**Kick-off: mirrored wardrobe for self-assembly**

Our retail customers want a wardrobe with hinged doors, a full-length mirror and drawers, for couples in small bedrooms. We plan 15,000 a year.

**Size**
- Closed, over everything that sticks out: at most 1,250 mm wide, 2,100 mm high and 600 mm out from the wall.
- The bed stands close, so no door or drawer in use may reach more than 400 mm beyond the front. Drawers must still open at least 300 mm.
- Mass at most 110 kg.

**Storage**
- Hanging space at least 600 mm wide, with 850 mm under the rail, for hangers 450 mm wide.
- Shelves for folded clothes in a space at least 300 mm wide, movable without tools.
- At least 80 litres of drawer room, each drawer 100 mm high inside or more.
- Mirror at least 300 by 1,200 mm.

**Loads and use**
- 10 kg of hanging clothes, 10 kg on the highest shelf, 5 kg on each other shelf and in each drawer.
- Rail and shelves sag at most 3 mm when first loaded. Doors and drawers must not rub under full load, and open with 30 N or less.
- A 100 N kick at floor level must loosen nothing.
- A child may climb on an open drawer. Allow for a 200 N forward pull at the top edge. EN 14749 applies.

**Surroundings**
- Heated bedroom, 35 to 65% humidity, carpet or hard floor. Masonry wall with a skirting board up to 20 mm thick.

**Delivery**
- Flat-packed, no piece over 2,000 by 600 mm. Two people build it with a screwdriver and a hammer; a drill may be used on the building, not on the furniture.

**Our means**
We have a panel factory with presses, saws, edging, routing, boring and lacquering. Regular suppliers cover glass, textiles, wire goods, sheet metal, castings, tube, turned parts, plastics and furniture fittings.

The designer's answer:

**How many doors fit between bed and mirror**

The 400 mm in front of the wardrobe settles the doors. A 600 mm hanging space, a 300 mm shelf space and a 15 mm wall between them need 915 mm inside. Two doors over that are about 453 mm wide each, and swing out some 435 mm. Four doors fail the other way: at the full 1,250 mm width each is 301 mm wide, and the glass, set in 1.5 mm at each edge, is only 298 mm.

Three doors of 353 mm pass both tests. The wardrobe is 1,103 mm wide and 1,070 mm inside. The middle door carries the mirror, 350 by 1,352 mm.

The middle door must hinge on something, so the upper divider stands beside it, 186.5 mm right of centre. This gives a 714 mm hanging bay behind two doors and a 341 mm shelf bay behind the third. A central divider would leave the middle door with nothing to hang on.

**Depth for a hanger, height for drawers**

The rail lies 238 mm from both the doors' backs and the back panel. A 450 mm hanger needs 225 mm each way. The carcass is 498 mm deep.

Below the doors are two rows of two drawers. Each is 478 by 438 by 120 mm inside, or 25 litres, so four give 100 litres. One row of this height would give only 50.

**Board: 15 mm MDF**

The carcass, doors and drawer fronts use about 6.5 m² of 15 mm board. Going to 18 mm adds 6.5 m² × 3 mm × 750 kg/m³ = 15 kg. That takes an estimated 100 kg to 115 kg, over the limit. Going to 12 mm fails at the fixed shelf: with 10 kg and its own weight over 714 mm it sags 3.6 mm, against 1.9 mm at 15 mm (taking E = 2,500 N/mm²). The loose shelves span only 338 mm, so 12 mm is enough there.

Particleboard at 650 kg/m³ would save roughly 11 kg. I choose MDF for its close, even core, because the cam pockets leave as little as 2.5 mm of board and the drawer walls are grooved.

**A divider that does not stand over the drawer wall**

Fully loaded, the upper divider brings down about 370 N: 7 kg of its own, 9 kg of mirror door and 22 kg from rail and shelves. It lands 179 mm from the drawer divider's face. On the deck alone it would sink nearly 2 mm at once, and creep would add to that; the mirror door has only 2.5 mm below it.

So a rear post, 92 by 18 mm, stands behind the drawers under the divider's rear corner. Below the post are the bottom, the base rail and a floor glide. The drawer backs stop 8 mm in front of the post, and their side walls pass on either side of it. I estimate 0.4 mm of sinking with the post, still to be tested.

The plinth needs help too. A 15 by 92 mm strip spanning 1,070 mm would bend about 39 mm under a 100 N kick if only its ends held it. A base support braces its middle against the rear base rail, and two dowels hold it up to the bottom.

**Joints for a screwdriver**

Most panels join with cams and dowels. A bolt threads into one panel's face and a cam in the other draws it tight. The dowel beside it aligns the panels and takes the shear. The 12 mm pocket leaves 3 mm in a 15 mm board, so nothing shows outside.

The drawer divider is screwed through bottom and deck. Its two dowels are offset by 32 mm, so it fits only one way up.

A one-piece back would be over 1,000 mm wide and break the 600 mm packing limit. Three strips, 361 and 372 mm wide, pack easily. One seam is nailed to the divider and post. The other is held in PVC H-strips.

**Drawers on rollers, doors on concealed hinges**

A loaded drawer weighs about 8.4 kg, or 82 N. Wood sliding on wood at a friction of 0.4 needs 33 N, over the limit. Bought 450 mm roller runners need far less. They stop the drawer at 340 mm and take 12.75 mm of room each side.

Each door has three concealed hinges in standard 35 mm bores. The mirror is fixed with three strips of 1 mm foam tape, which let the board move under the glass. It has no knob, which avoids drilling the glass; the user opens the left door and pulls the mirror door by its edge.

**The wall has to hold it**

A 200 N pull at 1,805 mm is 361 Nm. Even a closed, empty wardrobe at the limits, 110 kg and 600 mm deep, resists with at most 1,079 N × 0.3 m = 324 Nm. Weight cannot do the job.

Two steel angles on the top, 4 mm thick, reach over the skirting board. With the pull at the middle, each takes 100 N at 38 mm height: 3,800 Nmm over a slotted section of 35.5 by 4 mm is at most 40 N/mm². A pull straight over one bracket puts all 200 N on it, or 80 N/mm². In 2 mm steel that would be 320 N/mm², which is past the yield of mild steel, and a child's climb could bend the bracket. The angles stand 400 mm apart, so a pull at the very end of the top, 751.5 mm from the farther one, puts 200 N × 751.5 / 400 = 376 N on the nearer one, or 151 N/mm². That is below the 235 N/mm² at which mild steel yields. Their screws are 16 mm long, so that 12 mm goes into the top. The wall screws sit high enough for a drill to clear the top.

**Making 15,000 a year**

- **Panels:** sawn from oak-faced sheet, edged and bored on CNC machines. They stay rectangular, with few drill sizes and flat-bottomed holes. Seen or handled edges get 0.5 mm ABS band, and those boards are sawn smaller to suit.
- **Drawer walls:** 12 mm board with a routed 5 mm groove for a 3 mm bottom.
- **Knobs:** 90,000 a year justify a zinc die casting, tapped M4 and nickel plated. The die parts at the widest point, near the rim.
- **Rail sockets:** injection-moulded ABS, with draft and an open cradle.
- **Hanging rail:** 20 by 1 mm steel tube, sawn and chrome plated.
- **Bought:** mirror, tape, hinges, runners, cams, bolts, dowels, screws, nails, pins, glides, buffers, edge band, H-strips, brackets and plugs.

**Order of assembly**

1. Fit bolts, dowels, hinge plates, sockets, runner channels and glides to the flat panels.
2. Join bottom, rear post, drawer divider and deck. Add the base frame.
3. Add the upper divider, fixed shelf and cross rail, then both sides and the top.
4. Square the carcass and nail on the backs.
5. Stand it up and anchor it to the wall.
6. Add rail, shelves, drawers and doors.

**Check against the brief**

- **Volume, 15,000 a year:** the processes chosen suit it, but capacity for 42 boards a wardrobe, 630,000 a year, must still be worked out; tooling is not costed.
- **Size:** met. It is 1,103 mm wide, 1,855 mm high with brackets, and 536 mm from the wall to the knobs.
- **Reach into the room:** met. Drawer knobs reach 358 mm and the doors less. Drawers open 340 mm.
- **Mass:** met by estimate at 100 kg of the 110 allowed: 0.122 m³ of MDF at 750 kg/m³, plus 9 kg of glass and fittings. Board of 800 kg/m³ would make it 106 kg; to be weighed.
- **Hanging space:** met at 714 mm wide, with 980 mm under the rail and 13 mm to spare at each end of a hanger. The cross rail takes 18 mm of depth lower down.
- **Shelves:** met. The bay is 341 mm wide, and pins move by hand in 32 mm steps.
- **Drawer room:** met at 100 litres and 120 mm high.
- **Mirror:** met at 350 by 1,352 mm.
- **Sag:** met by calculation. Fixed shelf 1.9 mm, loose shelves 0.2 mm, rail 1.3 mm with all 10 kg at its middle. Creep is to be tested.
- **Rubbing, opening force and kick:** to be tested.
- **Pull at the top:** met by calculation for the brackets, with at most 151 N/mm² when the pull comes at the very end. The nearer screw in the top may take 376 N × 38 / 37 = 386 N of pull-out; its hold in 12 mm of MDF isn't shown and must be worked out before release. Wall plugs and EN 14749 are to be tested.
- **Humidity and floors:** to be tested.
- **Packing:** met. The longest piece is 1,786 mm and the widest 495 mm.
- **Tools:** met. All furniture screws go into bored holes, and only the wall is drilled.

Some weak spots stay open. The cam bolts have only 8 mm of thread, the stock length for 15 mm board; the load that pulls them out is still to be established. Nailed glides may pull off if the wardrobe is dragged or lifted carelessly; screwed ones should replace them. The brackets show above the top, which the buyer has yet to agree to, and the wardrobe is not safe until they are fixed: the instructions must carry that warning.

design.py (build123d, millimetres) builds the pieces and their assembly, and ends with product, the parts list, where each made piece names the folder of its shop programs. Its other words: bodies: what moves as one, the first standing still; joins: how the copies of a body hold; joints: a tree, each at 0 in the pose drawn; flexible: thin and springy; stops: copies that meet at the end of a range; loops: pins that close a linkage; order: each copy with the way it comes from, and how far; show: about six seconds of the product at work; carries: the load of its use; yearly: how many are made in a year; spec: the ratings, loads, sizes and flows of such a product. Part 1 of 2:

FILE: design.py
"""Flat-pack wardrobe: three doors, the middle one mirrored, over four drawers."""
from collections import namedtuple

from build123d import *


# Carcass. x = 0 is the middle, y = 0 the top's front edge.
WIDTH, DEPTH, HEIGHT = 1103, 498, 1805
BOARD = "MDF"
T = 15
BAND_T = 0.5  # thickness of the band on the sawn edges that are seen or handled
THIN = 3  # backs and drawer bottoms
OVERHANG, FRONT_Y = 1.5, 1
GLIDE_H, GLIDE_INSET = 4, 16
PLINTH_H, PLINTH_Y = 92, 41
INNER = WIDTH - 2 * (OVERHANG + T)
WALL = INNER / 2
REAR_Y = DEPTH - THIN
TOP_Z = HEIGHT - T
BOTTOM_Z = GLIDE_H + PLINTH_H

# Fronts
GAP, DOOR_GAP, DRAWER_GAP = 2.5, 3, 2
FACE_Y = 4
INSIDE_Y = FACE_Y + T
FRONT_W, FRONT_H = WALL - GAP - DRAWER_GAP / 2, 157
FRONT_Z = [BOTTOM_Z + T + GAP + row * (FRONT_H + GAP) for row in range(2)]
DOOR_W = (INNER - 2 * GAP - 2 * DOOR_GAP) / 3
DOOR_Z = FRONT_Z[1] + FRONT_H + GAP
DOOR_H = TOP_Z - GAP - DOOR_Z
DOOR_X = DOOR_W + DOOR_GAP
MIRROR_T, MIRROR_INSET = 3, 1.5  # glass cut within 1 stays inside the door's outline
MIRROR_W, MIRROR_H = DOOR_W - 2 * MIRROR_INSET, DOOR_H - 2 * MIRROR_INSET
FOAM_W, FOAM_T, FOAM_L, FOAM_PITCH = 25, 1, 1330, 150  # the tape lets the board move under the glass
KNOB_D, KNOB_L, KNOB_FOOT_D, KNOB_RIM, KNOB_R, KNOB_WAIST = 20, 22, 10, 3, 2, 1  # the waist lightens the casting
KNOB_THREAD, KNOB_CORE = 12, 17  # depths of the M4 hole
KNOB_Z, KNOB_INSET, KNOB_DROP = 945, 50, 65

# Interior
BUFFER_D, BUFFER_H = 8, 2
INNER_Y = INSIDE_Y + BUFFER_H
DECK_Z, SHELF_Z = 435, 1490
DRAWER_BAY_H = DECK_Z - BOTTOM_Z - T
CROSS_RAIL_Z = (DECK_Z + T + SHELF_Z - PLINTH_H) / 2
CROSS_RAIL_T = 18  # also the rear post: thicker, to keep their bolts and dowels away from the rear edges
BASE_RAIL_Y = REAR_Y - CROSS_RAIL_T  # under the rear post
SUPPORT_L, SUPPORT_GLIDE_INSET = BASE_RAIL_Y - PLINTH_Y - T, 50
PLINTH_DOWEL_X = (-WALL / 2, WALL / 2)
DIVIDER_X = DOOR_W / 2 + GAP
POST_X = DIVIDER_X + T / 2  # the divider, the rear post, a glide and the back's seam stand in line
BAY_W = WALL + DIVIDER_X
LOOSE_T, SHELF_PLAY = 12, 0.6
NOTCH_D, NOTCH_DEPTH, NOTCH_INSET = 12, 3, 3  # under a loose shelf, over each pin
PITCH, ROW_INSET = 32, 37  # System 32 drilling
PIN_D, PIN_L, PIN_PLAY, PIN_COLLAR = 5, 16, 0.2, 1
PIN_Y = (INNER_Y + ROW_INSET, REAR_Y - ROW_INSET)
PIN_Z = (768, 1088, 1408)
LOOSE_W = INNER - BAY_W - T - 2 * (PIN_COLLAR + SHELF_PLAY)
RAIL_D, RAIL_WALL, RAIL_PLAY = 20, 1, 1
RAIL_Y, RAIL_Z = (INSIDE_Y + REAR_Y) / 2, SHELF_Z - 50
SOCKET_WALL, SOCKET_H, SOCKET_BORE, SOCKET_PITCH = 2.5, 15, 20.6, 40
RAIL_L = BAY_W - 2 * (SOCKET_WALL + RAIL_PLAY)

# Backs: the right seam is nailed to the divider and the post, the left one lies in H-strips
BACK_INSET = 2.5
BACK_W, BACK_H = WALL + T - BACK_INSET - POST_X, HEIGHT - BOTTOM_Z - 2 * BACK_INSET
STRIP_W, STRIP_WALL, STRIP_PLAY, STRIP_GRIP = 14, 1, 1, 0.2
STRIP_L = {"Lower": DRAWER_BAY_H - STRIP_PLAY, "Middle": CROSS_RAIL_Z - DECK_Z - T - STRIP_PLAY, "Upper": TOP_Z - SHELF_Z - T - STRIP_PLAY}
STRIP_Z = {"Lower": [BOTTOM_Z + T], "Middle": [DECK_Z + T, CROSS_RAIL_Z + PLINTH_H], "Upper": [SHELF_Z + T]}

# Two brackets on the top tie the wardrobe to the wall; their slots reach over a skirting board
SKIRTING, BRACKET_REACH = 20, 30
BRACKET_X, BRACKET_W, BRACKET_L, BRACKET_H = (-200, 200), 40, 110, 50
BRACKET_T = 4  # a 200 N pull at the end of the top puts 376 N on the nearer bracket
BRACKET_SCREW_Y = (REAR_Y - ROW_INSET, REAR_Y - ROW_INSET - PITCH)
WALL_SCREW_D, WALL_SCREW_L, WALL_SCREW_Z, WALL_SLOT_L = 5, 50, 38, 20  # high enough for a drill to clear the top
BRACKET_SCREW_D, BRACKET_SCREW_L, PLUG_D, PLUG_L = 4, 16, 8, 40

# Drawer boxes and roller runners
BOX_T, BOX_H, BOX_INSIDE, BOX_SIDE_L = 12, 136, 438, 465  # 16 of room or more above a box, to lift it over the wheels
BOX_RISE = 7  # the runners of an open, drooping drawer clear the front below
RUNNER_L, RUNNER_ROOM, STROKE = 450, 12.75, 340  # standard roller runner: 12.5 to 13 of room a side
BOX_X = (WALL + T / 2) / 2
BOX_W = WALL - T / 2 - 2 * RUNNER_ROOM
GROOVE_Z, GROOVE_W, GROOVE_DEPTH, GROOVE_PLAY = 13, 3.4, 5, 0.5
BOX_FIX_Z = (BOX_H + PITCH) / 2  # the cam is at half height, the dowel above it
WHEEL_R, WHEEL_INSET, WHEEL_PLAY = 9, 12, 2
RUNNER_Z, RUNNER_STOP = 19, 1.5  # the flange that rides on the front wheel, and the stop under it
CHANNEL_Z, CHANNEL_HOLE_Z = 7, 17  # the flange that the rear wheel runs on
RUNNER_HOLES = {1: (ROW_INSET, ROW_INSET + 11 * PITCH), -1: (ROW_INSET + PITCH, ROW_INSET + 10 * PITCH)}  # each hand uses its own pair
FLANGE_HOLES = (75, 375)

# Concealed hinges, with x from the carcass wall and y from the door's back
HINGE_Z = (530, 1200, 1690)
CUP_D, CUP_DEPTH, CUP_BORE, CUP_X = 35, 11.5, 12, GAP + 22  # standard 35 mm cup bore
CUP_HOLES = [(CUP_X + 6, z) for z in (-24, 24)]  # standard 48/6 pattern
PLATE_ROWS = (ROW_INSET, ROW_INSET + 20)  # the rear pair of screws holds a door that is pushed against its stop
INNER_PINS = ((29, 12), (11.5, -3))  # in the arm, in the cup
OUTER_PINS = ((36.5, -7), (17.5, -8))
LINK_SWING = 138.8  # of the cup on its inner link: the door then stands at 98 degrees

# Fastenings
Kit = namedtuple("Kit", "board pocket dowel dowel_in")
CARCASS, DRAWER = Kit(T, 12, 8, 11), Kit(BOX_T, 9.5, 6, 8)
CAM_D, CAM_BACK, BOLT_BORE = 15, 34, 8  # standard 15 mm cam at 34 from the edge, with an 8 mm bore for its bolt
BOLT_PILOT, BOLT_THREAD, DOWEL_L = 5, 8, 30
FIX_Y, SCREW_Y = (72, 440), (136, 312)  # cams; the drawer divider's screws, clear of the runners' screws
PILOT_D, SCREW_L, PLATE_T, TIP_ROOM = 2.5, 14, 2, 0.5
KNOB_SCREW_L, NAIL_L, NAIL_PITCH, NAIL_INSET, NAIL_STAGGER = 25, 19, 280, 32.5, 40
LONG_PILOT_D, LONG_SCREW_L, CLEARANCE_D, SINK_D = 2.8, 45, 4.5, 8.4
KEY_Y = (232, 200)  # the drawer divider's lower and upper dowel: it goes in one way up only

# Banded boards: the finished size, and the band on both ends, at the front, and above and below
FRONT_EDGE, THREE_EDGES, ALL_EDGES = (0, BAND_T, 0), (BAND_T, BAND_T, 0), (BAND_T, 0, BAND_T)
BOARDS = {
    "Side": ((T, REAR_Y - FRONT_Y, TOP_Z - GLIDE_H), FRONT_EDGE),
    "Top": ((WIDTH, REAR_Y, T), THREE_EDGES),
    "Bottom": ((INNER, REAR_Y - FRONT_Y, T), FRONT_EDGE),
    "Deck": ((INNER, REAR_Y - INNER_Y, T), FRONT_EDGE),
    "Divider": ((T, REAR_Y - INNER_Y, TOP_Z - DECK_Z - T), FRONT_EDGE),
    "Drawer divider": ((T, REAR_Y - INNER_Y, DRAWER_BAY_H), FRONT_EDGE),
    "Fixed shelf": ((BAY_W, REAR_Y - INNER_Y, T), FRONT_EDGE),
    "Loose shelf": ((LOOSE_W, REAR_Y - INNER_Y - 2 * SHELF_PLAY, LOOSE_T), FRONT_EDGE),
    "Door": ((DOOR_W, T, DOOR_H), ALL_EDGES),
    "Drawer front": ((FRONT_W, T, FRONT_H), ALL_EDGES),
}

X, Y, Z = Vector(1, 0, 0), Vector(0, 1, 0), Vector(0, 0, 1)
MIN, MID, MAX = Align.MIN, Align.CENTER, Align.MAX
HANDS = {1: "Left", -1: "Right"}  # the sign is the way from that wall to the middle


def seat(point, out, across=None):
    """The place of a fitting; its z points out of the face that it goes into."""
    return Location(Plane(origin=point, x_dir=across, z_dir=out))


def placed(places, seats):
    return [place * s for place in places for s in seats]


# ---- Cam-and-dowel joints, with z into the bored edge and x to the face with the cams
Seam = namedtuple("Seam", "bolts dowels kit", defaults=[CARCASS])
CAM_ON_BOLT = seat((0, 0, CAM_BACK), X, Z)


def long_seam(x, z, into, cam_face):
    dowel_y = (FIX_Y[0] + PITCH, FIX_Y[1] - PITCH)
    return Seam(*([seat((x, y, z), into, cam_face) for y in ys] for ys in (FIX_Y, dowel_y)))


def short_seam(x, y, z, into, cam_face, pitch=PITCH, kit=CARCASS):
    return Seam([seat((x, y, z + pitch / 2), into, cam_face)], [seat((x, y, z - pitch / 2), into, cam_face)], kit)


def dowel_seam(xs, y, z, into):
    return Seam([], [seat((x, y, z), into) for x in xs])


BOTTOM_ENDS = {h: long_seam(-h * WALL, BOTTOM_Z + T / 2, h * X, -Z) for h in HANDS}
DECK_ENDS = {h: long_seam(-h * WALL, DECK_Z + T / 2, h * X, -Z) for h in HANDS}
PLINTH_ENDS = {h: short_seam(-h * WALL, PLINTH_Y + T / 2, GLIDE_H + PLINTH_H / 2, h * X, Y) for h in HANDS}
BASE_RAIL_ENDS = {h: short_seam(-h * WALL, BASE_RAIL_Y + T / 2, GLIDE_H + PLINTH_H / 2, h * X, -Y) for h in HANDS}
SUPPORT_ENDS = {h: short_seam(0, y, GLIDE_H + PLINTH_H / 2, h * Y, X) for h, y in ((1, PLINTH_Y + T), (-1, BASE_RAIL_Y))}
PLINTH_HEADS = [dowel_seam(PLINTH_DOWEL_X, y + T / 2, BOTTOM_Z, -Z) for y in (PLINTH_Y, BASE_RAIL_Y)]
DRAWER_BAY_FACES = ((BOTTOM_Z + T, Z), (DECK_Z, -Z))
POST_ENDS = [dowel_seam((POST_X - PITCH / 2, POST_X + PITCH / 2), REAR_Y - CROSS_RAIL_T / 2, *face) for face in DRAWER_BAY_FACES]
DRAWER_DIVIDER_ENDS = [dowel_seam([0], y, *face) for y, face in zip(KEY_Y, DRAWER_BAY_FACES)]
ON_BOTTOM, UNDER_DECK = zip(POST_ENDS, DRAWER_DIVIDER_ENDS)
BAY_WALLS = {1: -WALL, -1: DIVIDER_X}
SHELF_ENDS = {h: long_seam(x, SHELF_Z + T / 2, h * X, -Z) for h, x in BAY_WALLS.items()}
CROSS_RAIL_ENDS = {h: short_seam(x, REAR_Y - CROSS_RAIL_T + T / 2, CROSS_RAIL_Z + PLINTH_H / 2, h * X, -Y) for h, x in BAY_WALLS.items()}
SIDE_HEADS = {h: long_seam(-h * (WALL + T / 2), TOP_Z, -Z, h * X) for h in HANDS}
DIVIDER_HEAD = long_seam(POST_X, TOP_Z, -Z, -X)
DIVIDER_FOOT = long_seam(POST_X, DECK_Z + T, Z, -X)
SIDE_SEAMS = {h: [ends[h] for ends in (BOTTOM_ENDS, DECK_ENDS, PLINTH_ENDS, BASE_RAIL_ENDS)] for h in HANDS}
SIDE_SEAMS[1] += [SHELF_ENDS[1], CROSS_RAIL_ENDS[1]]
DIVIDER_SEAMS = [SHELF_ENDS[-1], CROSS_RAIL_ENDS[-1]]
TOP_SEAMS = [*SIDE_HEADS.values(), DIVIDER_HEAD]
CARCASS_SEAMS = [DIVIDER_FOOT, *DIVIDER_SEAMS, *SIDE_SEAMS[1], *SIDE_SEAMS[-1], *TOP_SEAMS,
                 *SUPPORT_ENDS.values(), *PLINTH_HEADS, *ON_BOTTOM, *UNDER_DECK]

# In a drawer's own frame: x = 0 is the middle of the box, y = 0 the front's back, z = 0 the box's underside.
BOX_FRONT = {h: short_seam(-h * (BOX_W - BOX_T) / 2, 0, BOX_FIX_Z, Y, h * X, -PITCH, DRAWER) for h in HANDS}
BOX_BACK = {h: short_seam(-h * (BOX_W / 2 - BOX_T), BOX_INSIDE + BOX_T / 2, BOX_FIX_Z, h * X, -Y, -PITCH, DRAWER) for h in HANDS}
BOX_SEAMS = [*BOX_BACK.values(), *BOX_FRONT.values()]

# ---- Where the panels stand
SIDE_AT = {h: Pos(-h * (WALL + T / 2), FRONT_Y, GLIDE_H) for h in HANDS}
TOP_AT = Pos(0, 0, TOP_Z)
BOTTOM_AT = Pos(0, FRONT_Y, BOTTOM_Z)
DECK_AT = Pos(0, INNER_Y, DECK_Z)
DIVIDER_AT = Pos(POST_X, INNER_Y, DECK_Z + T)
DRAWER_DIVIDER_AT = Pos(0, INNER_Y, BOTTOM_Z + T)
POST_AT = Pos(POST_X, REAR_Y - CROSS_RAIL_T, BOTTOM_Z + T)
SHELF_AT = Pos(BAY_W / 2 - WALL, INNER_Y, SHELF_Z)
CROSS_RAIL_AT = Pos(BAY_W / 2 - WALL, REAR_Y - CROSS_RAIL_T, CROSS_RAIL_Z)
PLINTH_AT, BASE_RAIL_AT = Pos(0, PLINTH_Y, GLIDE_H), Pos(0, BASE_RAIL_Y + T, GLIDE_H) * Rot(0, 0, 180)
SUPPORT_AT = Pos(0, PLINTH_Y + T, GLIDE_H)
LOOSE_SHELVES = [Pos((DIVIDER_X + T + WALL) / 2, INNER_Y, z + PIN_D / 2 - PIN_PLAY - NOTCH_DEPTH) for z in PIN_Z]
BACKS = [Pos(x, REAR_Y, BOTTOM_Z + BACK_INSET) for x in (-POST_X - BACK_W / 2, STRIP_WALL / 2, POST_X + BACK_W / 2)]
STRIP_AT = {name: [Pos(STRIP_WALL / 2 - POST_X, REAR_Y + THIN / 2, z) for z in zs] for name, zs in STRIP_Z.items()}
DOOR_AT = {door: Pos(k * DOOR_X, FACE_Y, DOOR_Z) for door, k in (("Left", -1), ("Mirror", 0), ("Right", 1))}
MIRROR_AT = DOOR_AT["Mirror"] * Pos(0, -FOAM_T, DOOR_H / 2)
FOAM_TAPES = [MIRROR_AT * Pos(k * FOAM_PITCH, 0, 0) for k in (-1, 0, 1)]
DRAWERS = {h: [Pos(-h * BOX_X, INSIDE_Y, z + BOX_RISE) for z in FRONT_Z] for h in HANDS}
ALL_DRAWERS = DRAWERS[1] + DRAWERS[-1]
FRONT_AT = {h: Pos(h * (BOX_X - (FRONT_W + DRAWER_GAP) / 2), -T, -BOX_RISE) for h in HANDS}
FRONTS = {h: placed(DRAWERS[h], [FRONT_AT[h]]) for h in HANDS}
BOX_SIDE_AT = {h: Pos(-h * (BOX_W - BOX_T) / 2, 0, 0) for h in HANDS}
BOX_BACK_AT = Pos(0, BOX_INSIDE, 0)
BOX_BOTTOM_AT = Pos(0, GROOVE_PLAY - GROOVE_DEPTH, GROOVE_Z)

# ---- Where the fittings sit
HINGES = {door: [Pos(x, INSIDE_Y, z) * Rot(0, turn, 0) for z in HINGE_Z]
          for door, x, turn in (("Left", -WALL, 0), ("Mirror", DIVIDER_X, 180), ("Right", WALL, 180))}
ALL_HINGES = sum(HINGES.values(), [])
CUP_SCREWS = [seat((x, PLATE_T, z), Y) for x, z in CUP_HOLES]
PLATE_SCREWS = [seat((PLATE_T, y, z), X) for y in PLATE_ROWS for z in (-PITCH / 2, PITCH / 2)]
RUNNER_AT = {h: Pos(-h * (BOX_W / 2 + RUNNER_ROOM), 0, 0) for h in HANDS}
CHANNEL_SCREWS = {h: [seat((h * PLATE_T, y, CHANNEL_HOLE_Z), h * X) for y in RUNNER_HOLES[h]] for h in HANDS}
FLANGE_SCREWS = {h: [seat((h * (RUNNER_ROOM + BOX_T / 2), y, -PLATE_T), -Z) for y in FLANGE_HOLES] for h in HANDS}
SIDE_RUNNERS = {h: placed(DRAWERS[h], [RUNNER_AT[h]]) for h in HANDS}
MIDDLE_RUNNERS = {h: placed(DRAWERS[-h], [RUNNER_AT[h]]) for h in HANDS}
SOCKETS = {h: seat((x, RAIL_Y, RAIL_Z), h * X, h * Y) for h, x in BAY_WALLS.items()}
SOCKET_SCREWS = [Pos(0, k * SOCKET_PITCH / 2, SOCKET_WALL) for k in (-1, 1)]
PINS = {h: [seat((x, y, z - PIN_PLAY / 2), h * X) for z in PIN_Z for y in PIN_Y] for h, x in ((1, DIVIDER_X + T), (-1, WALL))}
PIN_STEPS = [Pos(0, 0, k * PITCH + PIN_PLAY / 2) for k in (-1, 0, 1)]
BOTTOM_SCREWS = [seat((0, y, BOTTOM_Z), -Z) for y in SCREW_Y]
DECK_SCREWS = [seat((0, y, DECK_Z + T), Z) for y in SCREW_Y]
BRACKETS = [Pos(x, DEPTH + SKIRTING, HEIGHT) for x in BRACKET_X]
BRACKET_SCREWS = [seat((x, y, HEIGHT + BRACKET_T), Z) for x in BRACKET_X for y in BRACKET_SCREW_Y]
WALL_SCREW, WALL_PLUG = (seat((0, y, WALL_SCREW_Z), -Y, X) for y in (-BRACKET_T, 0))
GLIDES = {h: [seat((-h * (WALL + T / 2), y, GLIDE_H), -Z) for y in (FRONT_Y + GLIDE_INSET, REAR_Y - GLIDE_INSET)] for h in HANDS}
BASE_GLIDES = [seat((x, y, GLIDE_H), -Z) for x, y in
               ((0, PLINTH_Y + T + SUPPORT_GLIDE_INSET), (0, BASE_RAIL_Y - SUPPORT_GLIDE_INSET), (POST_X, BASE_RAIL_Y + T / 2))]
ALL_GLIDES = GLIDES[1] + GLIDES[-1] + BASE_GLIDES
DOOR_KNOBS = {HANDS[h]: seat((-h * (DOOR_X - DOOR_W / 2 + KNOB_INSET), FACE_Y, KNOB_Z), -Y) for h in HANDS}
DRAWER_KNOB = {h: FRONT_AT[h] * seat((0, 0, FRONT_H - KNOB_DROP), -Y) for h in HANDS}
GLIDE_NAIL = Pos(0, 0, GLIDE_H - 1)
KNOB_SCREW = seat((0, 0, -T), -Z)
BUFFER_X = (-POST_X, -DIVIDER_X + T, POST_X)  # behind each door's free edge
BUFFERS = {"Deck": [seat((x, INNER_Y, DECK_Z + T / 2), -Y) for x in BUFFER_X],
           "Fixed shelf": [seat((x, INNER_Y, SHELF_Z + T / 2), -Y) for x in BUFFER_X[:2]],
           "Divider": [seat((BUFFER_X[2], INNER_Y, SHELF_Z + T / 2), -Y)]}
NAIL_X = sorted(k * x for k in (-1, 1) for x in (POST_X - NAIL_INSET, POST_X + NAIL_INSET, POST_X + BACK_W - NAIL_INSET))
NAIL_Z = range(NAIL_PITCH, TOP_Z, NAIL_PITCH)
NAIL_ROWS = [(NAIL_X, [z + T / 2 for z in (BOTTOM_Z, DECK_Z, TOP_Z)]),
             (NAIL_X[1:4], [CROSS_RAIL_Z + PLINTH_H / 2, SHELF_Z + T / 2]),
             ([-WALL - T / 2, WALL + T / 2], NAIL_Z),
             (NAIL_X[3:5], NAIL_Z[:1]),
             ([POST_X + T / 4], NAIL_Z[1:]),
             ([POST_X - T / 4], [z + NAIL_STAGGER for z in NAIL_Z[1:]])]
BACK_NAILS = [seat((x, DEPTH, z), Y) for xs, zs in NAIL_ROWS for x in xs for z in zs]


# ---- Features of a panel that stands at `at`
def sawn(name, mode=Mode.ADD):
    """A board, cut short of its finished size by its band."""
    (w, d, h), (x, y, z) = BOARDS[name]
    with Locations((0, y, z)):
        Box(w - 2 * x, d - y, h - 2 * z, align=(MID, MIN, MIN), mode=mode)


def holes(at, seats, d, depth):
    if seats:
        with Locations(placed([at.inverse()], seats)):
            Hole(d / 2, depth)


def pilots(at, screws, plate=PLATE_T, length=SCREW_L):
    """Pilot holes for the screws of a fitting that is `plate` thick."""
    holes(at, placed(screws, [Pos(0, 0, -plate)]), PILOT_D, length - plate + TIP_ROOM)


def countersunk(at, screws):
    with Locations(placed([at.inverse()], screws)):
        CounterSinkHole(CLEARANCE_D / 2, SINK_D / 2, T, 90)


def bore_face(at, seams):
    """The side of a joint that takes the bolts' threads."""
    for bolts, dowels, kit in seams:
        holes(at, bolts, BOLT_PILOT, BOLT_THREAD + 1)
        holes(at, dowels, kit.dowel, kit.dowel_in + 1)


def bore_edge(at, seams):
    """The side of a joint that takes the cams."""
    for bolts, dowels, kit in seams:
        holes(at, placed(bolts, [CAM_ON_BOLT * Pos(0, 0, kit.board / 2)]), CAM_D, kit.pocket)
        holes(at, bolts, BOLT_BORE, CAM_BACK)
        holes(at, dowels, kit.dowel, DOWEL_L - kit.dowel_in)

def groove(at, middle, along, out, length):  # for a drawer's bottom
    with BuildSketch(Plane(at.inverse() * seat((*middle, GROOVE_Z + GROOVE_W / 2), out, along)), mode=Mode.PRIVATE) as slot:
        SlotCenterToCenter(length, GROOVE_W)
    extrude(slot.sketch, -GROOVE_DEPTH, mode=Mode.SUBTRACT)

# ---- Carcass panels
def make_side(hand):
    at = SIDE_AT[hand]
    with BuildPart() as side:
        sawn("Side")
        bore_face(at, SIDE_SEAMS[hand])
        bore_edge(at, [SIDE_HEADS[hand]])
        pilots(at, placed(HINGES[HANDS[hand]], PLATE_SCREWS) + placed(SIDE_RUNNERS[hand], CHANNEL_SCREWS[hand]))
        if hand == 1:
            pilots(at, placed([SOCKETS[1]], SOCKET_SCREWS), SOCKET_WALL)
        else:
            holes(at, placed(PIN_STEPS, PINS[-1]), PIN_D, PIN_L / 2)
    return side.part


def make_left_side():
    return make_side(1)


def make_right_side():
    return make_side(-1)


def make_top():
    with BuildPart() as top:
        sawn("Top")
        bore_face(TOP_AT, TOP_SEAMS)
        pilots(TOP_AT, BRACKET_SCREWS, BRACKET_T, BRACKET_SCREW_L)
    return top.part


def make_bottom():
    with BuildPart() as bottom:
        sawn("Bottom")
        bore_edge(BOTTOM_AT, BOTTOM_ENDS.values())
        bore_face(BOTTOM_AT, [*PLINTH_HEADS, *ON_BOTTOM])
        countersunk(BOTTOM_AT, BOTTOM_SCREWS)
    return bottom.part


def make_plinth():  # the rear base rail is a second copy, turned round
    with BuildPart() as plinth:
        Box(INNER, T, PLINTH_H, align=(MID, MIN, MIN))
        bore_edge(PLINTH_AT, [*PLINTH_ENDS.values(), PLINTH_HEADS[0]])
        bore_face(PLINTH_AT, [SUPPORT_ENDS[1]])
    return plinth.part


def make_base_support():
    """Stands on two glides under the drawer divider, and braces the middle of the plinth."""
    with BuildPart() as support:
        Box(T, SUPPORT_L, PLINTH_H, align=(MID, MIN, MIN))
        bore_edge(SUPPORT_AT, SUPPORT_ENDS.values())
    return support.part


def make_rear_post():
    """Stands behind the drawers, and takes the divider's load down to the base rail."""
    with BuildPart() as post:
        Box(PLINTH_H, CROSS_RAIL_T, DRAWER_BAY_H, align=(MID, MIN, MIN))
        bore_edge(POST_AT, POST_ENDS)
    return post.part


def make_deck():
    with BuildPart() as deck:
        sawn("Deck")
        bore_edge(DECK_AT, DECK_ENDS.values())
        bore_face(DECK_AT, [DIVIDER_FOOT, *UNDER_DECK])
        countersunk(DECK_AT, DECK_SCREWS)
    return deck.part


def make_divider():
    with BuildPart() as divider:
        sawn("Divider")
        bore_edge(DIVIDER_AT, [DIVIDER_FOOT, DIVIDER_HEAD])
        bore_face(DIVIDER_AT, DIVIDER_SEAMS)
        pilots(DIVIDER_AT, placed(HINGES["Mirror"], PLATE_SCREWS))
        pilots(DIVIDER_AT, placed([SOCKETS[-1]], SOCKET_SCREWS), SOCKET_WALL)
        holes(DIVIDER_AT, placed(PIN_STEPS, PINS[1]), PIN_D, PIN_L / 2)
    return divider.part


def make_drawer_divider():
    with BuildPart() as divider:
        sawn("Drawer divider")
        bore_edge(DRAWER_DIVIDER_AT, DRAWER_DIVIDER_ENDS)
        for hand in HANDS:
            holes(DRAWER_DIVIDER_AT, placed(MIDDLE_RUNNERS[hand], CHANNEL_SCREWS[hand]), PILOT_D, T + PLATE_T)
        holes(DRAWER_DIVIDER_AT, BOTTOM_SCREWS + DECK_SCREWS, LONG_PILOT_D, LONG_SCREW_L + TIP_ROOM)
    return divider.part


def make_fixed_shelf():
    with BuildPart() as shelf:
        sawn("Fixed shelf")
        bore_edge(SHELF_AT, SHELF_ENDS.values())
    return shelf.part


def make_cross_rail():
    with BuildPart() as rail:
        Box(BAY_W, CROSS_RAIL_T, PLINTH_H, align=(MID, MIN, MIN))
        bore_edge(CROSS_RAIL_AT, CROSS_RAIL_ENDS.values())
    return rail.part


def make_loose_shelf():
    with BuildPart() as shelf:
        sawn("Loose shelf")
        with Locations([seat((h * (LOOSE_W / 2 - NOTCH_INSET), y - INNER_Y, 0), -Z) for h in HANDS for y in PIN_Y]):
            Hole(NOTCH_D / 2, NOTCH_DEPTH)
    return shelf.part


def make_outer_back():
    with BuildPart() as back:
        Box(BACK_W, THIN, BACK_H, align=(MID, MIN, MIN))
    return back.part


def make_middle_back():
    with BuildPart() as back:
        Box(2 * POST_X - STRIP_WALL, THIN, BACK_H, align=(MID, MIN, MIN))
    return back.part


# ---- Doors and drawers
def make_door(name):
    at = DOOR_AT[name]
    with BuildPart() as door:
        sawn("Door")
        holes(at, placed(HINGES[name], [seat((CUP_X, 0, 0), Y)]), CUP_D, CUP_BORE)
        pilots(at, placed(HINGES[name], CUP_SCREWS))
        if name in DOOR_KNOBS:
            holes(at, [DOOR_KNOBS[name]], CLEARANCE_D, T)
    return door.part


def make_left_door():
    return make_door("Left")


def make_mirror_door():
    return make_door("Mirror")


def make_right_door():
    return make_door("Right")


def make_front(hand):
    at = FRONT_AT[hand]
    with BuildPart() as front:
        sawn("Drawer front")
        holes(at, [DRAWER_KNOB[hand]], CLEARANCE_D, T)
        bore_face(at, BOX_FRONT.values())
        groove(at, (0, 0), X, Y, BOX_W - BOX_T)
    return front.part


def make_left_drawer_front():
    return make_front(1)


def make_right_drawer_front():
    return make_front(-1)


def make_drawer_side(hand):
    at = BOX_SIDE_AT[hand]
    with BuildPart() as side:
        Box(BOX_T, BOX_SIDE_L, BOX_H, align=(MID, MIN, MIN))
        bore_edge(at, [BOX_FRONT[hand]])
        bore_face(at, [BOX_BACK[hand]])
        pilots(at, placed([RUNNER_AT[hand]], FLANGE_SCREWS[hand]))
        groove(at, (-hand * (BOX_W / 2 - BOX_T), BOX_SIDE_L / 2), Y, hand * X, BOX_SIDE_L)
    return side.part


def make_left_drawer_side():
    return make_drawer_side(1)


def make_right_drawer_side():
    return make_drawer_side(-1)


def make_drawer_back():
    with BuildPart() as back:
        Box(BOX_W - 2 * BOX_T, BOX_T, BOX_H, align=(MID, MIN, MIN))
        bore_edge(BOX_BACK_AT, BOX_BACK.values())
        groove(BOX_BACK_AT, (0, BOX_INSIDE), X, -Y, BOX_W - 2 * BOX_T)
    return back.part


def make_drawer_bottom():
    grip = 2 * (GROOVE_DEPTH - GROOVE_PLAY)
    with BuildPart() as bottom:
        Box(BOX_W - 2 * BOX_T + grip, BOX_INSIDE + grip, THIN, align=(MID, MIN, MIN))
    return bottom.part


# ---- Knob, rail and socket
def make_knob():
    """A slightly waisted cone that widens to a flat face with a rounded rim; the die parts at its widest."""
    with BuildPart() as knob:
        with BuildSketch(Plane.XZ) as half:
            with BuildLine():
                flank = SagittaArc((KNOB_FOOT_D / 2, 0), (KNOB_D / 2, KNOB_L - KNOB_RIM), KNOB_WAIST)
                Polyline(flank @ 1, (KNOB_D / 2 - 0.1, KNOB_L), (0, KNOB_L), (0, 0), flank @ 0)
            make_face()
            fillet(half.vertices().group_by(Axis.Y)[-1].sort_by(Axis.X)[-1], KNOB_R)
        revolve()
        Hole(4 / 2, KNOB_THREAD)  # M4
        Hole(3.3 / 2, KNOB_CORE)
    return knob.part


def make_hanging_rail():
    with BuildPart() as rail:
        with BuildSketch(Plane.YZ):
            Circle(RAIL_D / 2)
            Circle(RAIL_D / 2 - RAIL_WALL, mode=Mode.SUBTRACT)
        extrude(amount=RAIL_L / 2, both=True)
    return rail.part


def make_rail_socket():
    """A plate with a U-shaped cradle, open toward +y."""
    outside = SOCKET_BORE / 2 + SOCKET_WALL
    with BuildPart() as socket:
        with BuildSketch():
            SlotCenterToCenter(SOCKET_PITCH - 10, 2 * outside + 4, rotation=90)
        extrude(amount=SOCKET_WALL, taper=2)
        with BuildSketch(Plane.XY.offset(SOCKET_WALL)):
            with Locations((0, outside)):
                SlotCenterToCenter(2 * outside, 2 * outside, rotation=90)
                SlotCenterToCenter(2 * outside, SOCKET_BORE, rotation=90, mode=Mode.SUBTRACT)
            split(bisect_by=Plane.XZ.offset(-RAIL_D / 2))
        extrude(amount=SOCKET_H - SOCKET_WALL, taper=0.5)
        fillet(socket.faces().filter_by(Plane.XY).sort_by(Axis.Z)[1].inner_wires()[0].edges(), 0.8)
        with Locations(SOCKET_SCREWS):
            CounterSinkHole(1.9, 3.6, SOCKET_WALL, 90)
    return socket.part


# ---- Bought parts
def turned(*outline):
    """A round part from the (radius, z) corners of its outline."""
    with BuildPart() as part:
        with BuildSketch(Plane.XZ):
            Polygon((0, outline[0][1]), *outline, (0, outline[-1][1]), align=None)
        revolve()
    return part.part


def screw_seats(seats):
    with Locations(seats):
        CounterSinkHole(1.9, 3.5, PLATE_T, 90)


def make_wood_screw(d, length):
    return turned((0.15, -length), (d / 2, 1.2 * d - length), (d / 2, -d / 2), (d, 0))


def make_pan_screw(d, length):
    return turned((0.15, -length), (d / 2, d - length), (d / 2, 0), (d, 0), (d, 0.35 * d), (0.6 * d, 0.7 * d))


def make_knob_screw():
    return turned((2, -KNOB_SCREW_L), (2, 0), (4, 0), (4, 1.4), (2.5, 3.1))


def make_wall_plug():
    with BuildPart() as plug:
        Cylinder(PLUG_D / 2, PLUG_L, align=(MID, MID, MAX))
        Hole(0.35 * WALL_SCREW_D)
    return plug.part


def make_dowel(kit):
    r, low, high = kit.dowel / 2, -kit.dowel_in, DOWEL_L - kit.dowel_in
    return turned((r - 0.5, low), (r, low + 0.5), (r, high - 0.5), (r - 0.5, high))


def make_shelf_pin():
    """The shelf's end keeps the collar against the wall."""
    r = (PIN_D - PIN_PLAY) / 2
    return turned((r, -PIN_L / 2), (r, 0), (r + 1, 0), (r + 1, PIN_COLLAR), (r, PIN_COLLAR), (r, PIN_L / 2))


def make_nail():
    return turned((0.1, -NAIL_L), (0.7, 2 - NAIL_L), (0.7, -0.5), (1.8, -0.5), (1.8, 0))


def make_glide():
    with BuildPart() as glide:
        add(turned((T / 2, 0), (T / 2, GLIDE_H - 1.5), (T / 2 - 1.5, GLIDE_H)))
        with Locations((0, 0, GLIDE_H)):
            CounterBoreHole(0.7, 2, 1.5)
    return glide.part


def make_buffer():
    return turned((BUFFER_D / 2, 0), (BUFFER_D / 2 - 0.5, BUFFER_H))


def make_bolt():
    with BuildPart() as bolt:
        add(turned((3, -BOLT_THREAD), (3, 0), (3.3, 0), (3.3, CAM_BACK - 10), (1.7, CAM_BACK - 9), (1.7, CAM_BACK - 2)))
        with Locations((0, 0, CAM_BACK - 1.5)):
            Sphere(3.25)
    return bolt.part


def make_cam(kit):
    """Locked: the thick side of its eccentric wall stands behind the head of a bolt that comes from -x."""
    face = kit.board / 2
    with BuildPart() as cam:
        with Locations((0, 0, face)):
            Cylinder(CAM_D / 2 - 0.1, kit.pocket - 0.2, align=(MID, MID, MAX))
            for turn in (0, 90):  # cross recess
                Box(7, 1.2, 3, rotation=(0, 0, turn), mode=Mode.SUBTRACT)
        with Locations((1, 0, 3.5)):  # room for the head, and its way in
            Cylinder(5.2, kit.pocket, align=(MID, MID, MAX), mode=Mode.SUBTRACT)
            Box(CAM_D, 7, kit.pocket, align=(MIN, MID, MAX), mode=Mode.SUBTRACT)
        with Locations((0, -3.3, 0)):  # slot for the neck
            Box(CAM_D, CAM_D, 3.6, align=(MID, MIN, MID), mode=Mode.SUBTRACT)
    return cam.part


def hinge_pins(points, width):
    with Locations(points):
        Cylinder(1.2, width)


def make_hinge_cup():
    with BuildPart() as cup:
        with BuildSketch(Plane.XZ), Locations((CUP_X + 5, 0)):
            RectangleRounded(16, 62, 6)
        extrude(amount=-PLATE_T)
        with BuildSketch(Plane.XZ), Locations((CUP_X, 0)):
            Circle(CUP_D / 2 - 0.25)
        extrude(amount=CUP_DEPTH)
        with BuildSketch(Plane.XZ.offset(-PLATE_T)), Locations((CUP_X, 0)):
            Circle(16.8)
            Rectangle(CUP_D, 14, mode=Mode.INTERSECT)
        extrude(amount=PLATE_T + 10.7, mode=Mode.SUBTRACT)
        hinge_pins([INNER_PINS[1], OUTER_PINS[1]], 16)
        screw_seats(CUP_SCREWS)
    return cup.part


def make_link(pins, bow):
    """One of the hinge's two links."""
    with BuildPart() as link:
        with BuildSketch():
            with BuildLine(mode=Mode.PRIVATE) as spine:
                SagittaArc(*pins, bow)
            SlotArc(spine.edge(), 2)
        extrude(amount=5.45, both=True)
        for pin, width in zip(pins, (10.9, 13.9)):
            with Locations(pin):
                Cylinder(2.2, width)
                Hole(1.23)
    return link.part


def make_hinge_arm():  # the closing spring and the screw that sets the side gap are left out
    """The cranked arm of an inset hinge; its slotted tail slides under the plate's clamp screw."""
    with BuildPart() as arm:
        with BuildSketch():
            Polygon((34, -9), (39, -9), (39, -3), (33, 16), (15.5, 38), (15.5, 64), (6, 64), (6, 28), (24, 10), align=None)
        extrude(amount=6.8, both=True)
        with Locations((0, 20, 0)):
            Box(80, 40, 11, align=(MID, MAX, MID), mode=Mode.SUBTRACT)
            Box(14, 50, 11, align=(MIN, MIN, MID), mode=Mode.SUBTRACT)
        with Locations((15, 56, 0)):
            Box(4, 10, 4.2, align=(MID, MIN, MID), mode=Mode.SUBTRACT)
        hinge_pins([INNER_PINS[0], OUTER_PINS[0]], 12)
    return arm.part


def make_hinge_plate():
    with BuildPart() as plate:
        with BuildSketch(Plane.YZ), Locations((sum(PLATE_ROWS) / 2, 0)):
            RectangleRounded(PLATE_ROWS[1] - PLATE_ROWS[0] + 14, PITCH + 14, 6)
        extrude(amount=PLATE_T)
        with Locations((0, 26, 0)):
            Box(14, 40, 11, align=(MIN, MIN, MID))
        with Locations(seat((14, 58, 0), X)):  # clamp screw
            add(turned((2, 0), (2, 1.5), (4, 1.5), (4, 3), (2.5, 4)))
        screw_seats(PLATE_SCREWS)
    return plate.part


def handed(part, hand):
    return part if hand == 1 else mirror(part, Plane.YZ)


def make_channel(hand):
    """The runner's cabinet member. x = 0 is the wall, z = 0 the drawer's underside."""
    clear = 2 * WHEEL_R + WHEEL_PLAY
    with BuildPart() as channel:  # the track's self-closing dip is left out
        with Locations((0, 0, CHANNEL_Z - 1)):
            Box(PLATE_T, RUNNER_L, clear + 2, align=MIN)
        for y, z in ((2 * WHEEL_INSET, CHANNEL_Z - 1), (4 * WHEEL_INSET, CHANNEL_Z + clear)):  # the upper flange leaves the rear wheel a way in
            with Locations((0, y, z)):
                Box(10, RUNNER_L - y, 1, align=MIN)
        with Locations((0, RUNNER_L - WHEEL_INSET + WHEEL_R, CHANNEL_Z)):  # the closed end stops the rear wheel when the drawer is shut
            Box(10, WHEEL_INSET - WHEEL_R, clear, align=MIN)
        with Locations(seat((PLATE_T, WHEEL_INSET, RUNNER_Z - WHEEL_R), X)):
            Cylinder(WHEEL_R, 8, align=(MID, MID, MIN))
        screw_seats([seat((PLATE_T, y, CHANNEL_HOLE_Z), X) for pair in RUNNER_HOLES.values() for y in pair])
    return handed(channel.part, hand)


def make_runner(hand):
    """The runner's drawer member, with the rear wheel and the stop that meets the channel's wheel."""
    stop_y = WHEEL_INSET + STROKE + (WHEEL_R**2 - (WHEEL_R - RUNNER_STOP) ** 2) ** 0.5
    with BuildPart() as runner:
        with Locations((RUNNER_ROOM - 1, 0, -PLATE_T)):
            Box(BOX_T + 1, RUNNER_L, PLATE_T, align=MIN)
            Box(1, RUNNER_L, RUNNER_Z + 1 + PLATE_T, align=MIN)
        with Locations((3, 0, RUNNER_Z)):
            Box(RUNNER_ROOM - 3, RUNNER_L - 2 * WHEEL_INSET, 1, align=MIN)
            with Locations((0, stop_y, 0)):
                Box(7, 4, RUNNER_STOP, align=(MIN, MIN, MAX))
        with Locations(seat((RUNNER_ROOM - 1, RUNNER_L - WHEEL_INSET, CHANNEL_Z + WHEEL_R), X)):
            Cylinder(WHEEL_R, 9.2, align=(MID, MID, MAX))
        screw_seats(FLANGE_SCREWS[1])
    return handed(runner.part, hand)

def make_wall_bracket():
    """y = 0 is the room's wall, z = 0 the top's upper face."""
    near, far = BRACKET_SCREW_Y[0] - DEPTH, BRACKET_SCREW_Y[1] - DEPTH - BRACKET_REACH
    with BuildPart() as bracket:
        with BuildSketch():
            Rectangle(BRACKET_W, BRACKET_L, align=(MID, MAX))
            with Locations((0, (near + far) / 2)):
                SlotCenterToCenter(near - far, BRACKET_SCREW_D + 0.5, rotation=90, mode=Mode.SUBTRACT)
        extrude(amount=BRACKET_T)
        with BuildSketch(Plane.XZ):
            Rectangle(BRACKET_W, BRACKET_H, align=(MID, MIN))
            with Locations((0, WALL_SCREW_Z)):
                SlotCenterToCenter(WALL_SLOT_L, WALL_SCREW_D + 0.5, mode=Mode.SUBTRACT)
        extrude(amount=BRACKET_T)
    return bracket.part


def make_mirror():
    return Box(MIRROR_W, MIRROR_T, MIRROR_H, align=(MID, MAX, MID))


def make_mirror_tape():
    return Box(FOAM_W, FOAM_T, FOAM_L, align=(MID, MIN, MID))


def make_band(name):
    """The edge band that brings a sawn board to its finished size."""
    with BuildPart() as band:
        Box(*BOARDS[name][0], align=(MID, MIN, MIN))
        sawn(name, Mode.SUBTRACT)
    return band.part


def make_strip(name):
    """An H-profile whose lips grip the backs, cut to fit between two of the panels that they are nailed to."""
    with BuildPart() as strip:
        with BuildSketch():
            Rectangle(STRIP_W, THIN + 2 * STRIP_WALL)
            Rectangle(STRIP_W, THIN - STRIP_GRIP, mode=Mode.SUBTRACT)
            Rectangle(STRIP_WALL, THIN)
        extrude(amount=STRIP_L[name])
    return strip.part


# ---- The place of every copy of a fitting
def bolts(seams):
    return [s for seam in seams for s in seam.bolts]


def dowels(seams):
    return [s for seam in seams for s in seam.dowels]


def cams(seams):
    return placed(bolts(seams), [CAM_ON_BOLT])


RUNNERS = {h: placed(ALL_DRAWERS, [RUNNER_AT[h]]) for h in HANDS}
KNOBS = [*DOOR_KNOBS.values(), *(d * DRAWER_KNOB[h] for h in HANDS for d in DRAWERS[h])]
PLACES = {
    "Bolt": bolts(CARCASS_SEAMS) + placed(ALL_DRAWERS, bolts(BOX_SEAMS)),
    "Cam": cams(CARCASS_SEAMS),
    "Dowel": dowels(CARCASS_SEAMS),
    "Drawer cam": placed(ALL_DRAWERS, cams(BOX_SEAMS)),
    "Drawer dowel": placed(ALL_DRAWERS, dowels(BOX_SEAMS)),
    "Screw": placed(ALL_HINGES, CUP_SCREWS + PLATE_SCREWS) + placed(SOCKETS.values(), SOCKET_SCREWS)
    + [s for h in HANDS for s in placed(RUNNERS[h], CHANNEL_SCREWS[h] + FLANGE_SCREWS[h])],
    "Divider screw": BOTTOM_SCREWS + DECK_SCREWS,
    "Bracket screw": BRACKET_SCREWS,
    "Wall screw": placed(BRACKETS, [WALL_SCREW]),
    "Wall plug": placed(BRACKETS, [WALL_PLUG]),
    "Nail": BACK_NAILS + placed(ALL_GLIDES, [GLIDE_NAIL]),
    "Glide": ALL_GLIDES,
    "Shelf pin": PINS[1] + PINS[-1],
    "Rail socket": list(SOCKETS.values()),
    "Knob": KNOBS,
    "Knob screw": placed(KNOBS, [KNOB_SCREW]),
    "Buffer": sum(BUFFERS.values(), []),
    "Mirror tape": FOAM_TAPES,
    "Hinge plate": ALL_HINGES,
    "Left channel": RUNNERS[1],
    "Right channel": RUNNERS[-1],
}


def copies(piece, places):
    return [place * piece for place in places]


if __name__ == "__main__":
    assembly = Compound(children=[
        SIDE_AT[1] * make_left_side(),  # Left side-1
        SIDE_AT[-1] * make_right_side(),  # Right side-1
        TOP_AT * make_top(),  # Top-1
        BOTTOM_AT * make_bottom(),  # Bottom-1
        *copies(make_plinth(), [PLINTH_AT, BASE_RAIL_AT]),  # Plinth
        SUPPORT_AT * make_base_support(),  # Base support-1
        POST_AT * make_rear_post(),  # Rear post-1
        DECK_AT * make_deck(),  # Deck-1
        DIVIDER_AT * make_divider(),  # Divider-1
        DRAWER_DIVIDER_AT * make_drawer_divider(),  # Drawer divider-1
        SHELF_AT * make_fixed_shelf(),  # Fixed shelf-1
        CROSS_RAIL_AT * make_cross_rail(),  # Cross rail-1
        *copies(make_loose_shelf(), LOOSE_SHELVES),  # Loose shelf
        *copies(make_outer_back(), BACKS[::2]),  # Outer back
        BACKS[1] * make_middle_back(),  # Middle back-1
        *copies(make_strip("Lower"), STRIP_AT["Lower"]),  # Lower H-strip
        *copies(make_strip("Middle"), STRIP_AT["Middle"]),  # Middle H-strip
        *copies(make_strip("Upper"), STRIP_AT["Upper"]),  # Upper H-strip
        DOOR_AT["Left"] * make_left_door(),  # Left door-1
        DOOR_AT["Mirror"] * make_mirror_door(),  # Mirror door-1
        DOOR_AT["Right"] * make_right_door(),  # Right door-1
        MIRROR_AT * make_mirror(),  # Mirror-1
        *copies(make_mirror_tape(), FOAM_TAPES),  # Mirror tape
        *copies(make_left_drawer_front(), FRONTS[1]),  # Left drawer front
        *copies(make_right_drawer_front(), FRONTS[-1]),  # Right drawer front
        *copies(make_left_drawer_side(), placed(ALL_DRAWERS, [BOX_SIDE_AT[1]])),  # Left drawer side
        *copies(make_right_drawer_side(), placed(ALL_DRAWERS, [BOX_SIDE_AT[-1]])),  # Right drawer side
        *copies(make_drawer_back(), placed(ALL_DRAWERS, [BOX_BACK_AT])),  # Drawer back
        *copies(make_drawer_bottom(), placed(ALL_DRAWERS, [BOX_BOTTOM_AT])),  # Drawer bottom
        *copies(make_band("Side"), SIDE_AT.values()),  # Side band
        TOP_AT * make_band("Top"),  # Top band-1
        BOTTOM_AT * make_band("Bottom"),  # Bottom band-1
        DECK_AT * make_band("Deck"),  # Deck band-1
        DIVIDER_AT * make_band("Divider"),  # Divider band-1
        DRAWER_DIVIDER_AT * make_band("Drawer divider"),  # Drawer divider band-1
        SHELF_AT * make_band("Fixed shelf"),  # Fixed shelf band-1
        *copies(make_band("Loose shelf"), LOOSE_SHELVES),  # Loose shelf band
        *copies(make_band("Door"), DOOR_AT.values()),  # Door band
        *copies(make_band("Drawer front"), FRONTS[1] + FRONTS[-1]),  # Drawer front band
        *copies(make_knob(), KNOBS),  # Knob
        Pos(BAY_W / 2 - WALL, RAIL_Y, RAIL_Z - (SOCKET_BORE - RAIL_D) / 2) * make_hanging_rail(),  # Hanging rail-1
        *copies(make_rail_socket(), PLACES["Rail socket"]),  # Rail socket
        *copies(make_hinge_plate(), ALL_HINGES),  # Hinge plate
        *copies(make_hinge_arm(), ALL_HINGES),  # Hinge arm
        *copies(make_link(INNER_PINS, 8), ALL_HINGES),  # Inner link
        *copies(make_link(OUTER_PINS, 1.5), ALL_HINGES),  # Outer link
        *copies(make_hinge_cup(), ALL_HINGES),  # Hinge cup
        *copies(make_channel(1), RUNNERS[1]),  # Left channel
        *copies(make_channel(-1), RUNNERS[-1]),  # Right channel
        *copies(make_runner(1), RUNNERS[1]),  # Left runner
        *copies(make_runner(-1), RUNNERS[-1]),  # Right runner
        *copies(make_wall_bracket(), BRACKETS),  # Wall bracket
        *copies(make_pan_screw(BRACKET_SCREW_D, BRACKET_SCREW_L), BRACKET_SCREWS),  # Bracket screw
        *copies(make_pan_screw(WALL_SCREW_D, WALL_SCREW_L), PLACES["Wall screw"]),  # Wall screw
        *copies(make_wall_plug(), PLACES["Wall plug"]),  # Wall plug
        *copies(make_bolt(), PLACES["Bolt"]),  # Bolt
        *copies(make_cam(CARCASS), PLACES["Cam"]),  # Cam
        *copies(make_cam(DRAWER), PLACES["Drawer cam"]),  # Drawer cam
        *copies(make_dowel(CARCASS), PLACES["Dowel"]),  # Dowel
        *copies(make_dowel(DRAWER), PLACES["Drawer dowel"]),  # Drawer dowel
        *copies(make_wood_screw(3.5, SCREW_L), PLACES["Screw"]),  # Screw
        *copies(make_wood_screw(4, LONG_SCREW_L), PLACES["Divider screw"]),  # Divider screw
        *copies(make_knob_screw(), PLACES["Knob screw"]),  # Knob screw
        *copies(make_nail(), PLACES["Nail"]),  # Nail
        *copies(make_glide(), PLACES["Glide"]),  # Glide
        *copies(make_shelf_pin(), PLACES["Shelf pin"]),  # Shelf pin
        *copies(make_buffer(), PLACES["Buffer"]),  # Buffer
    ])


# ---- Order of assembly
BANDED = {name: [f"{name}-1"] for name in BOARDS} | {
    "Side": [f"{hand} side-1" for hand in HANDS.values()],
    "Loose shelf": [f"Loose shelf-{n}" for n in (1, 2, 3)],
    "Door": [f"{door} door-1" for door in DOOR_AT],
    "Drawer front": [f"{hand} drawer front-{n}" for hand in HANDS.values() for n in (1, 2)]}
BAND_ON = {panel: f"{name} band-{n}" for name, panels in BANDED.items() for n, panel in enumerate(panels, 1)}
STRIPS = [f"{name} H-strip-{n + 1}" for name, zs in STRIP_Z.items() for n in range(len(zs))]


def named(piece, places):
    return [f"{piece}-{PLACES[piece].index(place) + 1}" for place in places]


def put(names, way, travel):
    return {"put": names, "from": way, "travel": travel}


def fit(piece, seats, travel=50):
    """Fittings that all go in along the same axis."""
    return put(named(piece, seats), seats[0].z_axis.direction, travel)


def banded(panel):
    return [{"put": [panel]}, put([BAND_ON[panel]], -Y, DEPTH)]


def fit_glides(seats):
    return [fit("Glide", seats), fit("Nail", placed(seats, [GLIDE_NAIL]))]


def fit_pegs(seams, at=Pos()):
    dowel = "Dowel" if seams[0].kit == CARCASS else "Drawer dowel"
    return [fit("Bolt", placed([at], bolts(seams))), fit(dowel, placed([at], dowels(seams)))]


def lock(seams, at=Pos()):
    """Each cam drops over its bolt and takes half a turn clockwise."""
    cam = "Cam" if seams[0].kit == CARCASS else "Drawer cam"
    return [fit(cam, [s], 20) | {"turn": {"at": s.position, "axis": s.z_axis.direction, "angle": 180}} for s in placed([at], cams(seams))]


def group(name, steps, way, travel):
    return [{"group": name, "steps": steps}, put(["@" + name], way, travel)]


def fit_channels(hand, places):
    return [put(named(f"{HANDS[hand]} channel", places), hand * X, 20), fit("Screw", placed(places, CHANNEL_SCREWS[hand]))]


def fit_plates(door):
    return [put(named("Hinge plate", HINGES[door]), HINGES[door][0].x_axis.direction, 20), fit("Screw", placed(HINGES[door], PLATE_SCREWS))]


def fit_socket(hand):
    return [fit("Rail socket", [SOCKETS[hand]]), fit("Screw", placed([SOCKETS[hand]], SOCKET_SCREWS))]


def fit_knob(place):
    return [fit("Knob", [place]), fit("Knob screw", [place * KNOB_SCREW])]


def side_steps(hand):
    return [*banded(f"{HANDS[hand]} side-1"), *fit_pegs(SIDE_SEAMS[hand]), *fit_plates(HANDS[hand]),
            *fit_channels(hand, SIDE_RUNNERS[hand]), *fit_glides(GLIDES[hand])]


def drawer_steps(n, at):
    hand = 1 if at in DRAWERS[1] else -1
    steps = [{"put": [f"Drawer back-{n}"]}]
    for h, name in HANDS.items():
        steps += group(f"drawer {n} {name} side", [{"put": [f"{name} drawer side-{n}"]}, *fit_pegs([BOX_BACK[h]], at)], -h * X, 40)
    steps += [*lock(list(BOX_BACK.values()), at), put([f"Drawer bottom-{n}"], -Y, BOX_SIDE_L)]
    front = [*banded(f"{HANDS[hand]} drawer front-{DRAWERS[hand].index(at) + 1}"), *fit_pegs(list(BOX_FRONT.values()), at)]
    steps += [*group(f"drawer {n} front", front, -Y, 40), *lock(list(BOX_FRONT.values()), at), *fit_knob(at * DRAWER_KNOB[hand])]
    for h, name in HANDS.items():
        steps += [put([f"{name} runner-{n}"], -Z, 30), fit("Screw", placed([at * RUNNER_AT[h]], FLANGE_SCREWS[h]))]
    return steps


def hinge_numbers(door):
    return [ALL_HINGES.index(place) + 1 for place in HINGES[door]]


def door_steps(door):
    steps = banded(f"{door} door-1")
    steps += fit_knob(DOOR_KNOBS[door]) if door in DOOR_KNOBS else [put(named("Mirror tape", FOAM_TAPES), -Y, 20), put(["Mirror-1"], -Y, 20)]
    steps += [put([f"{part}-{n}" for part in ("Hinge cup", "Inner link", "Outer link", "Hinge arm")], Y, 20) for n in hinge_numbers(door)]
    return steps + [fit("Screw", placed(HINGES[door], CUP_SCREWS))]


def moved(steps):
    """The copies that some steps put in."""
    return [name for step in steps for name in (moved(step["steps"]) if "group" in step else step["put"]) if name[0] != "@"]
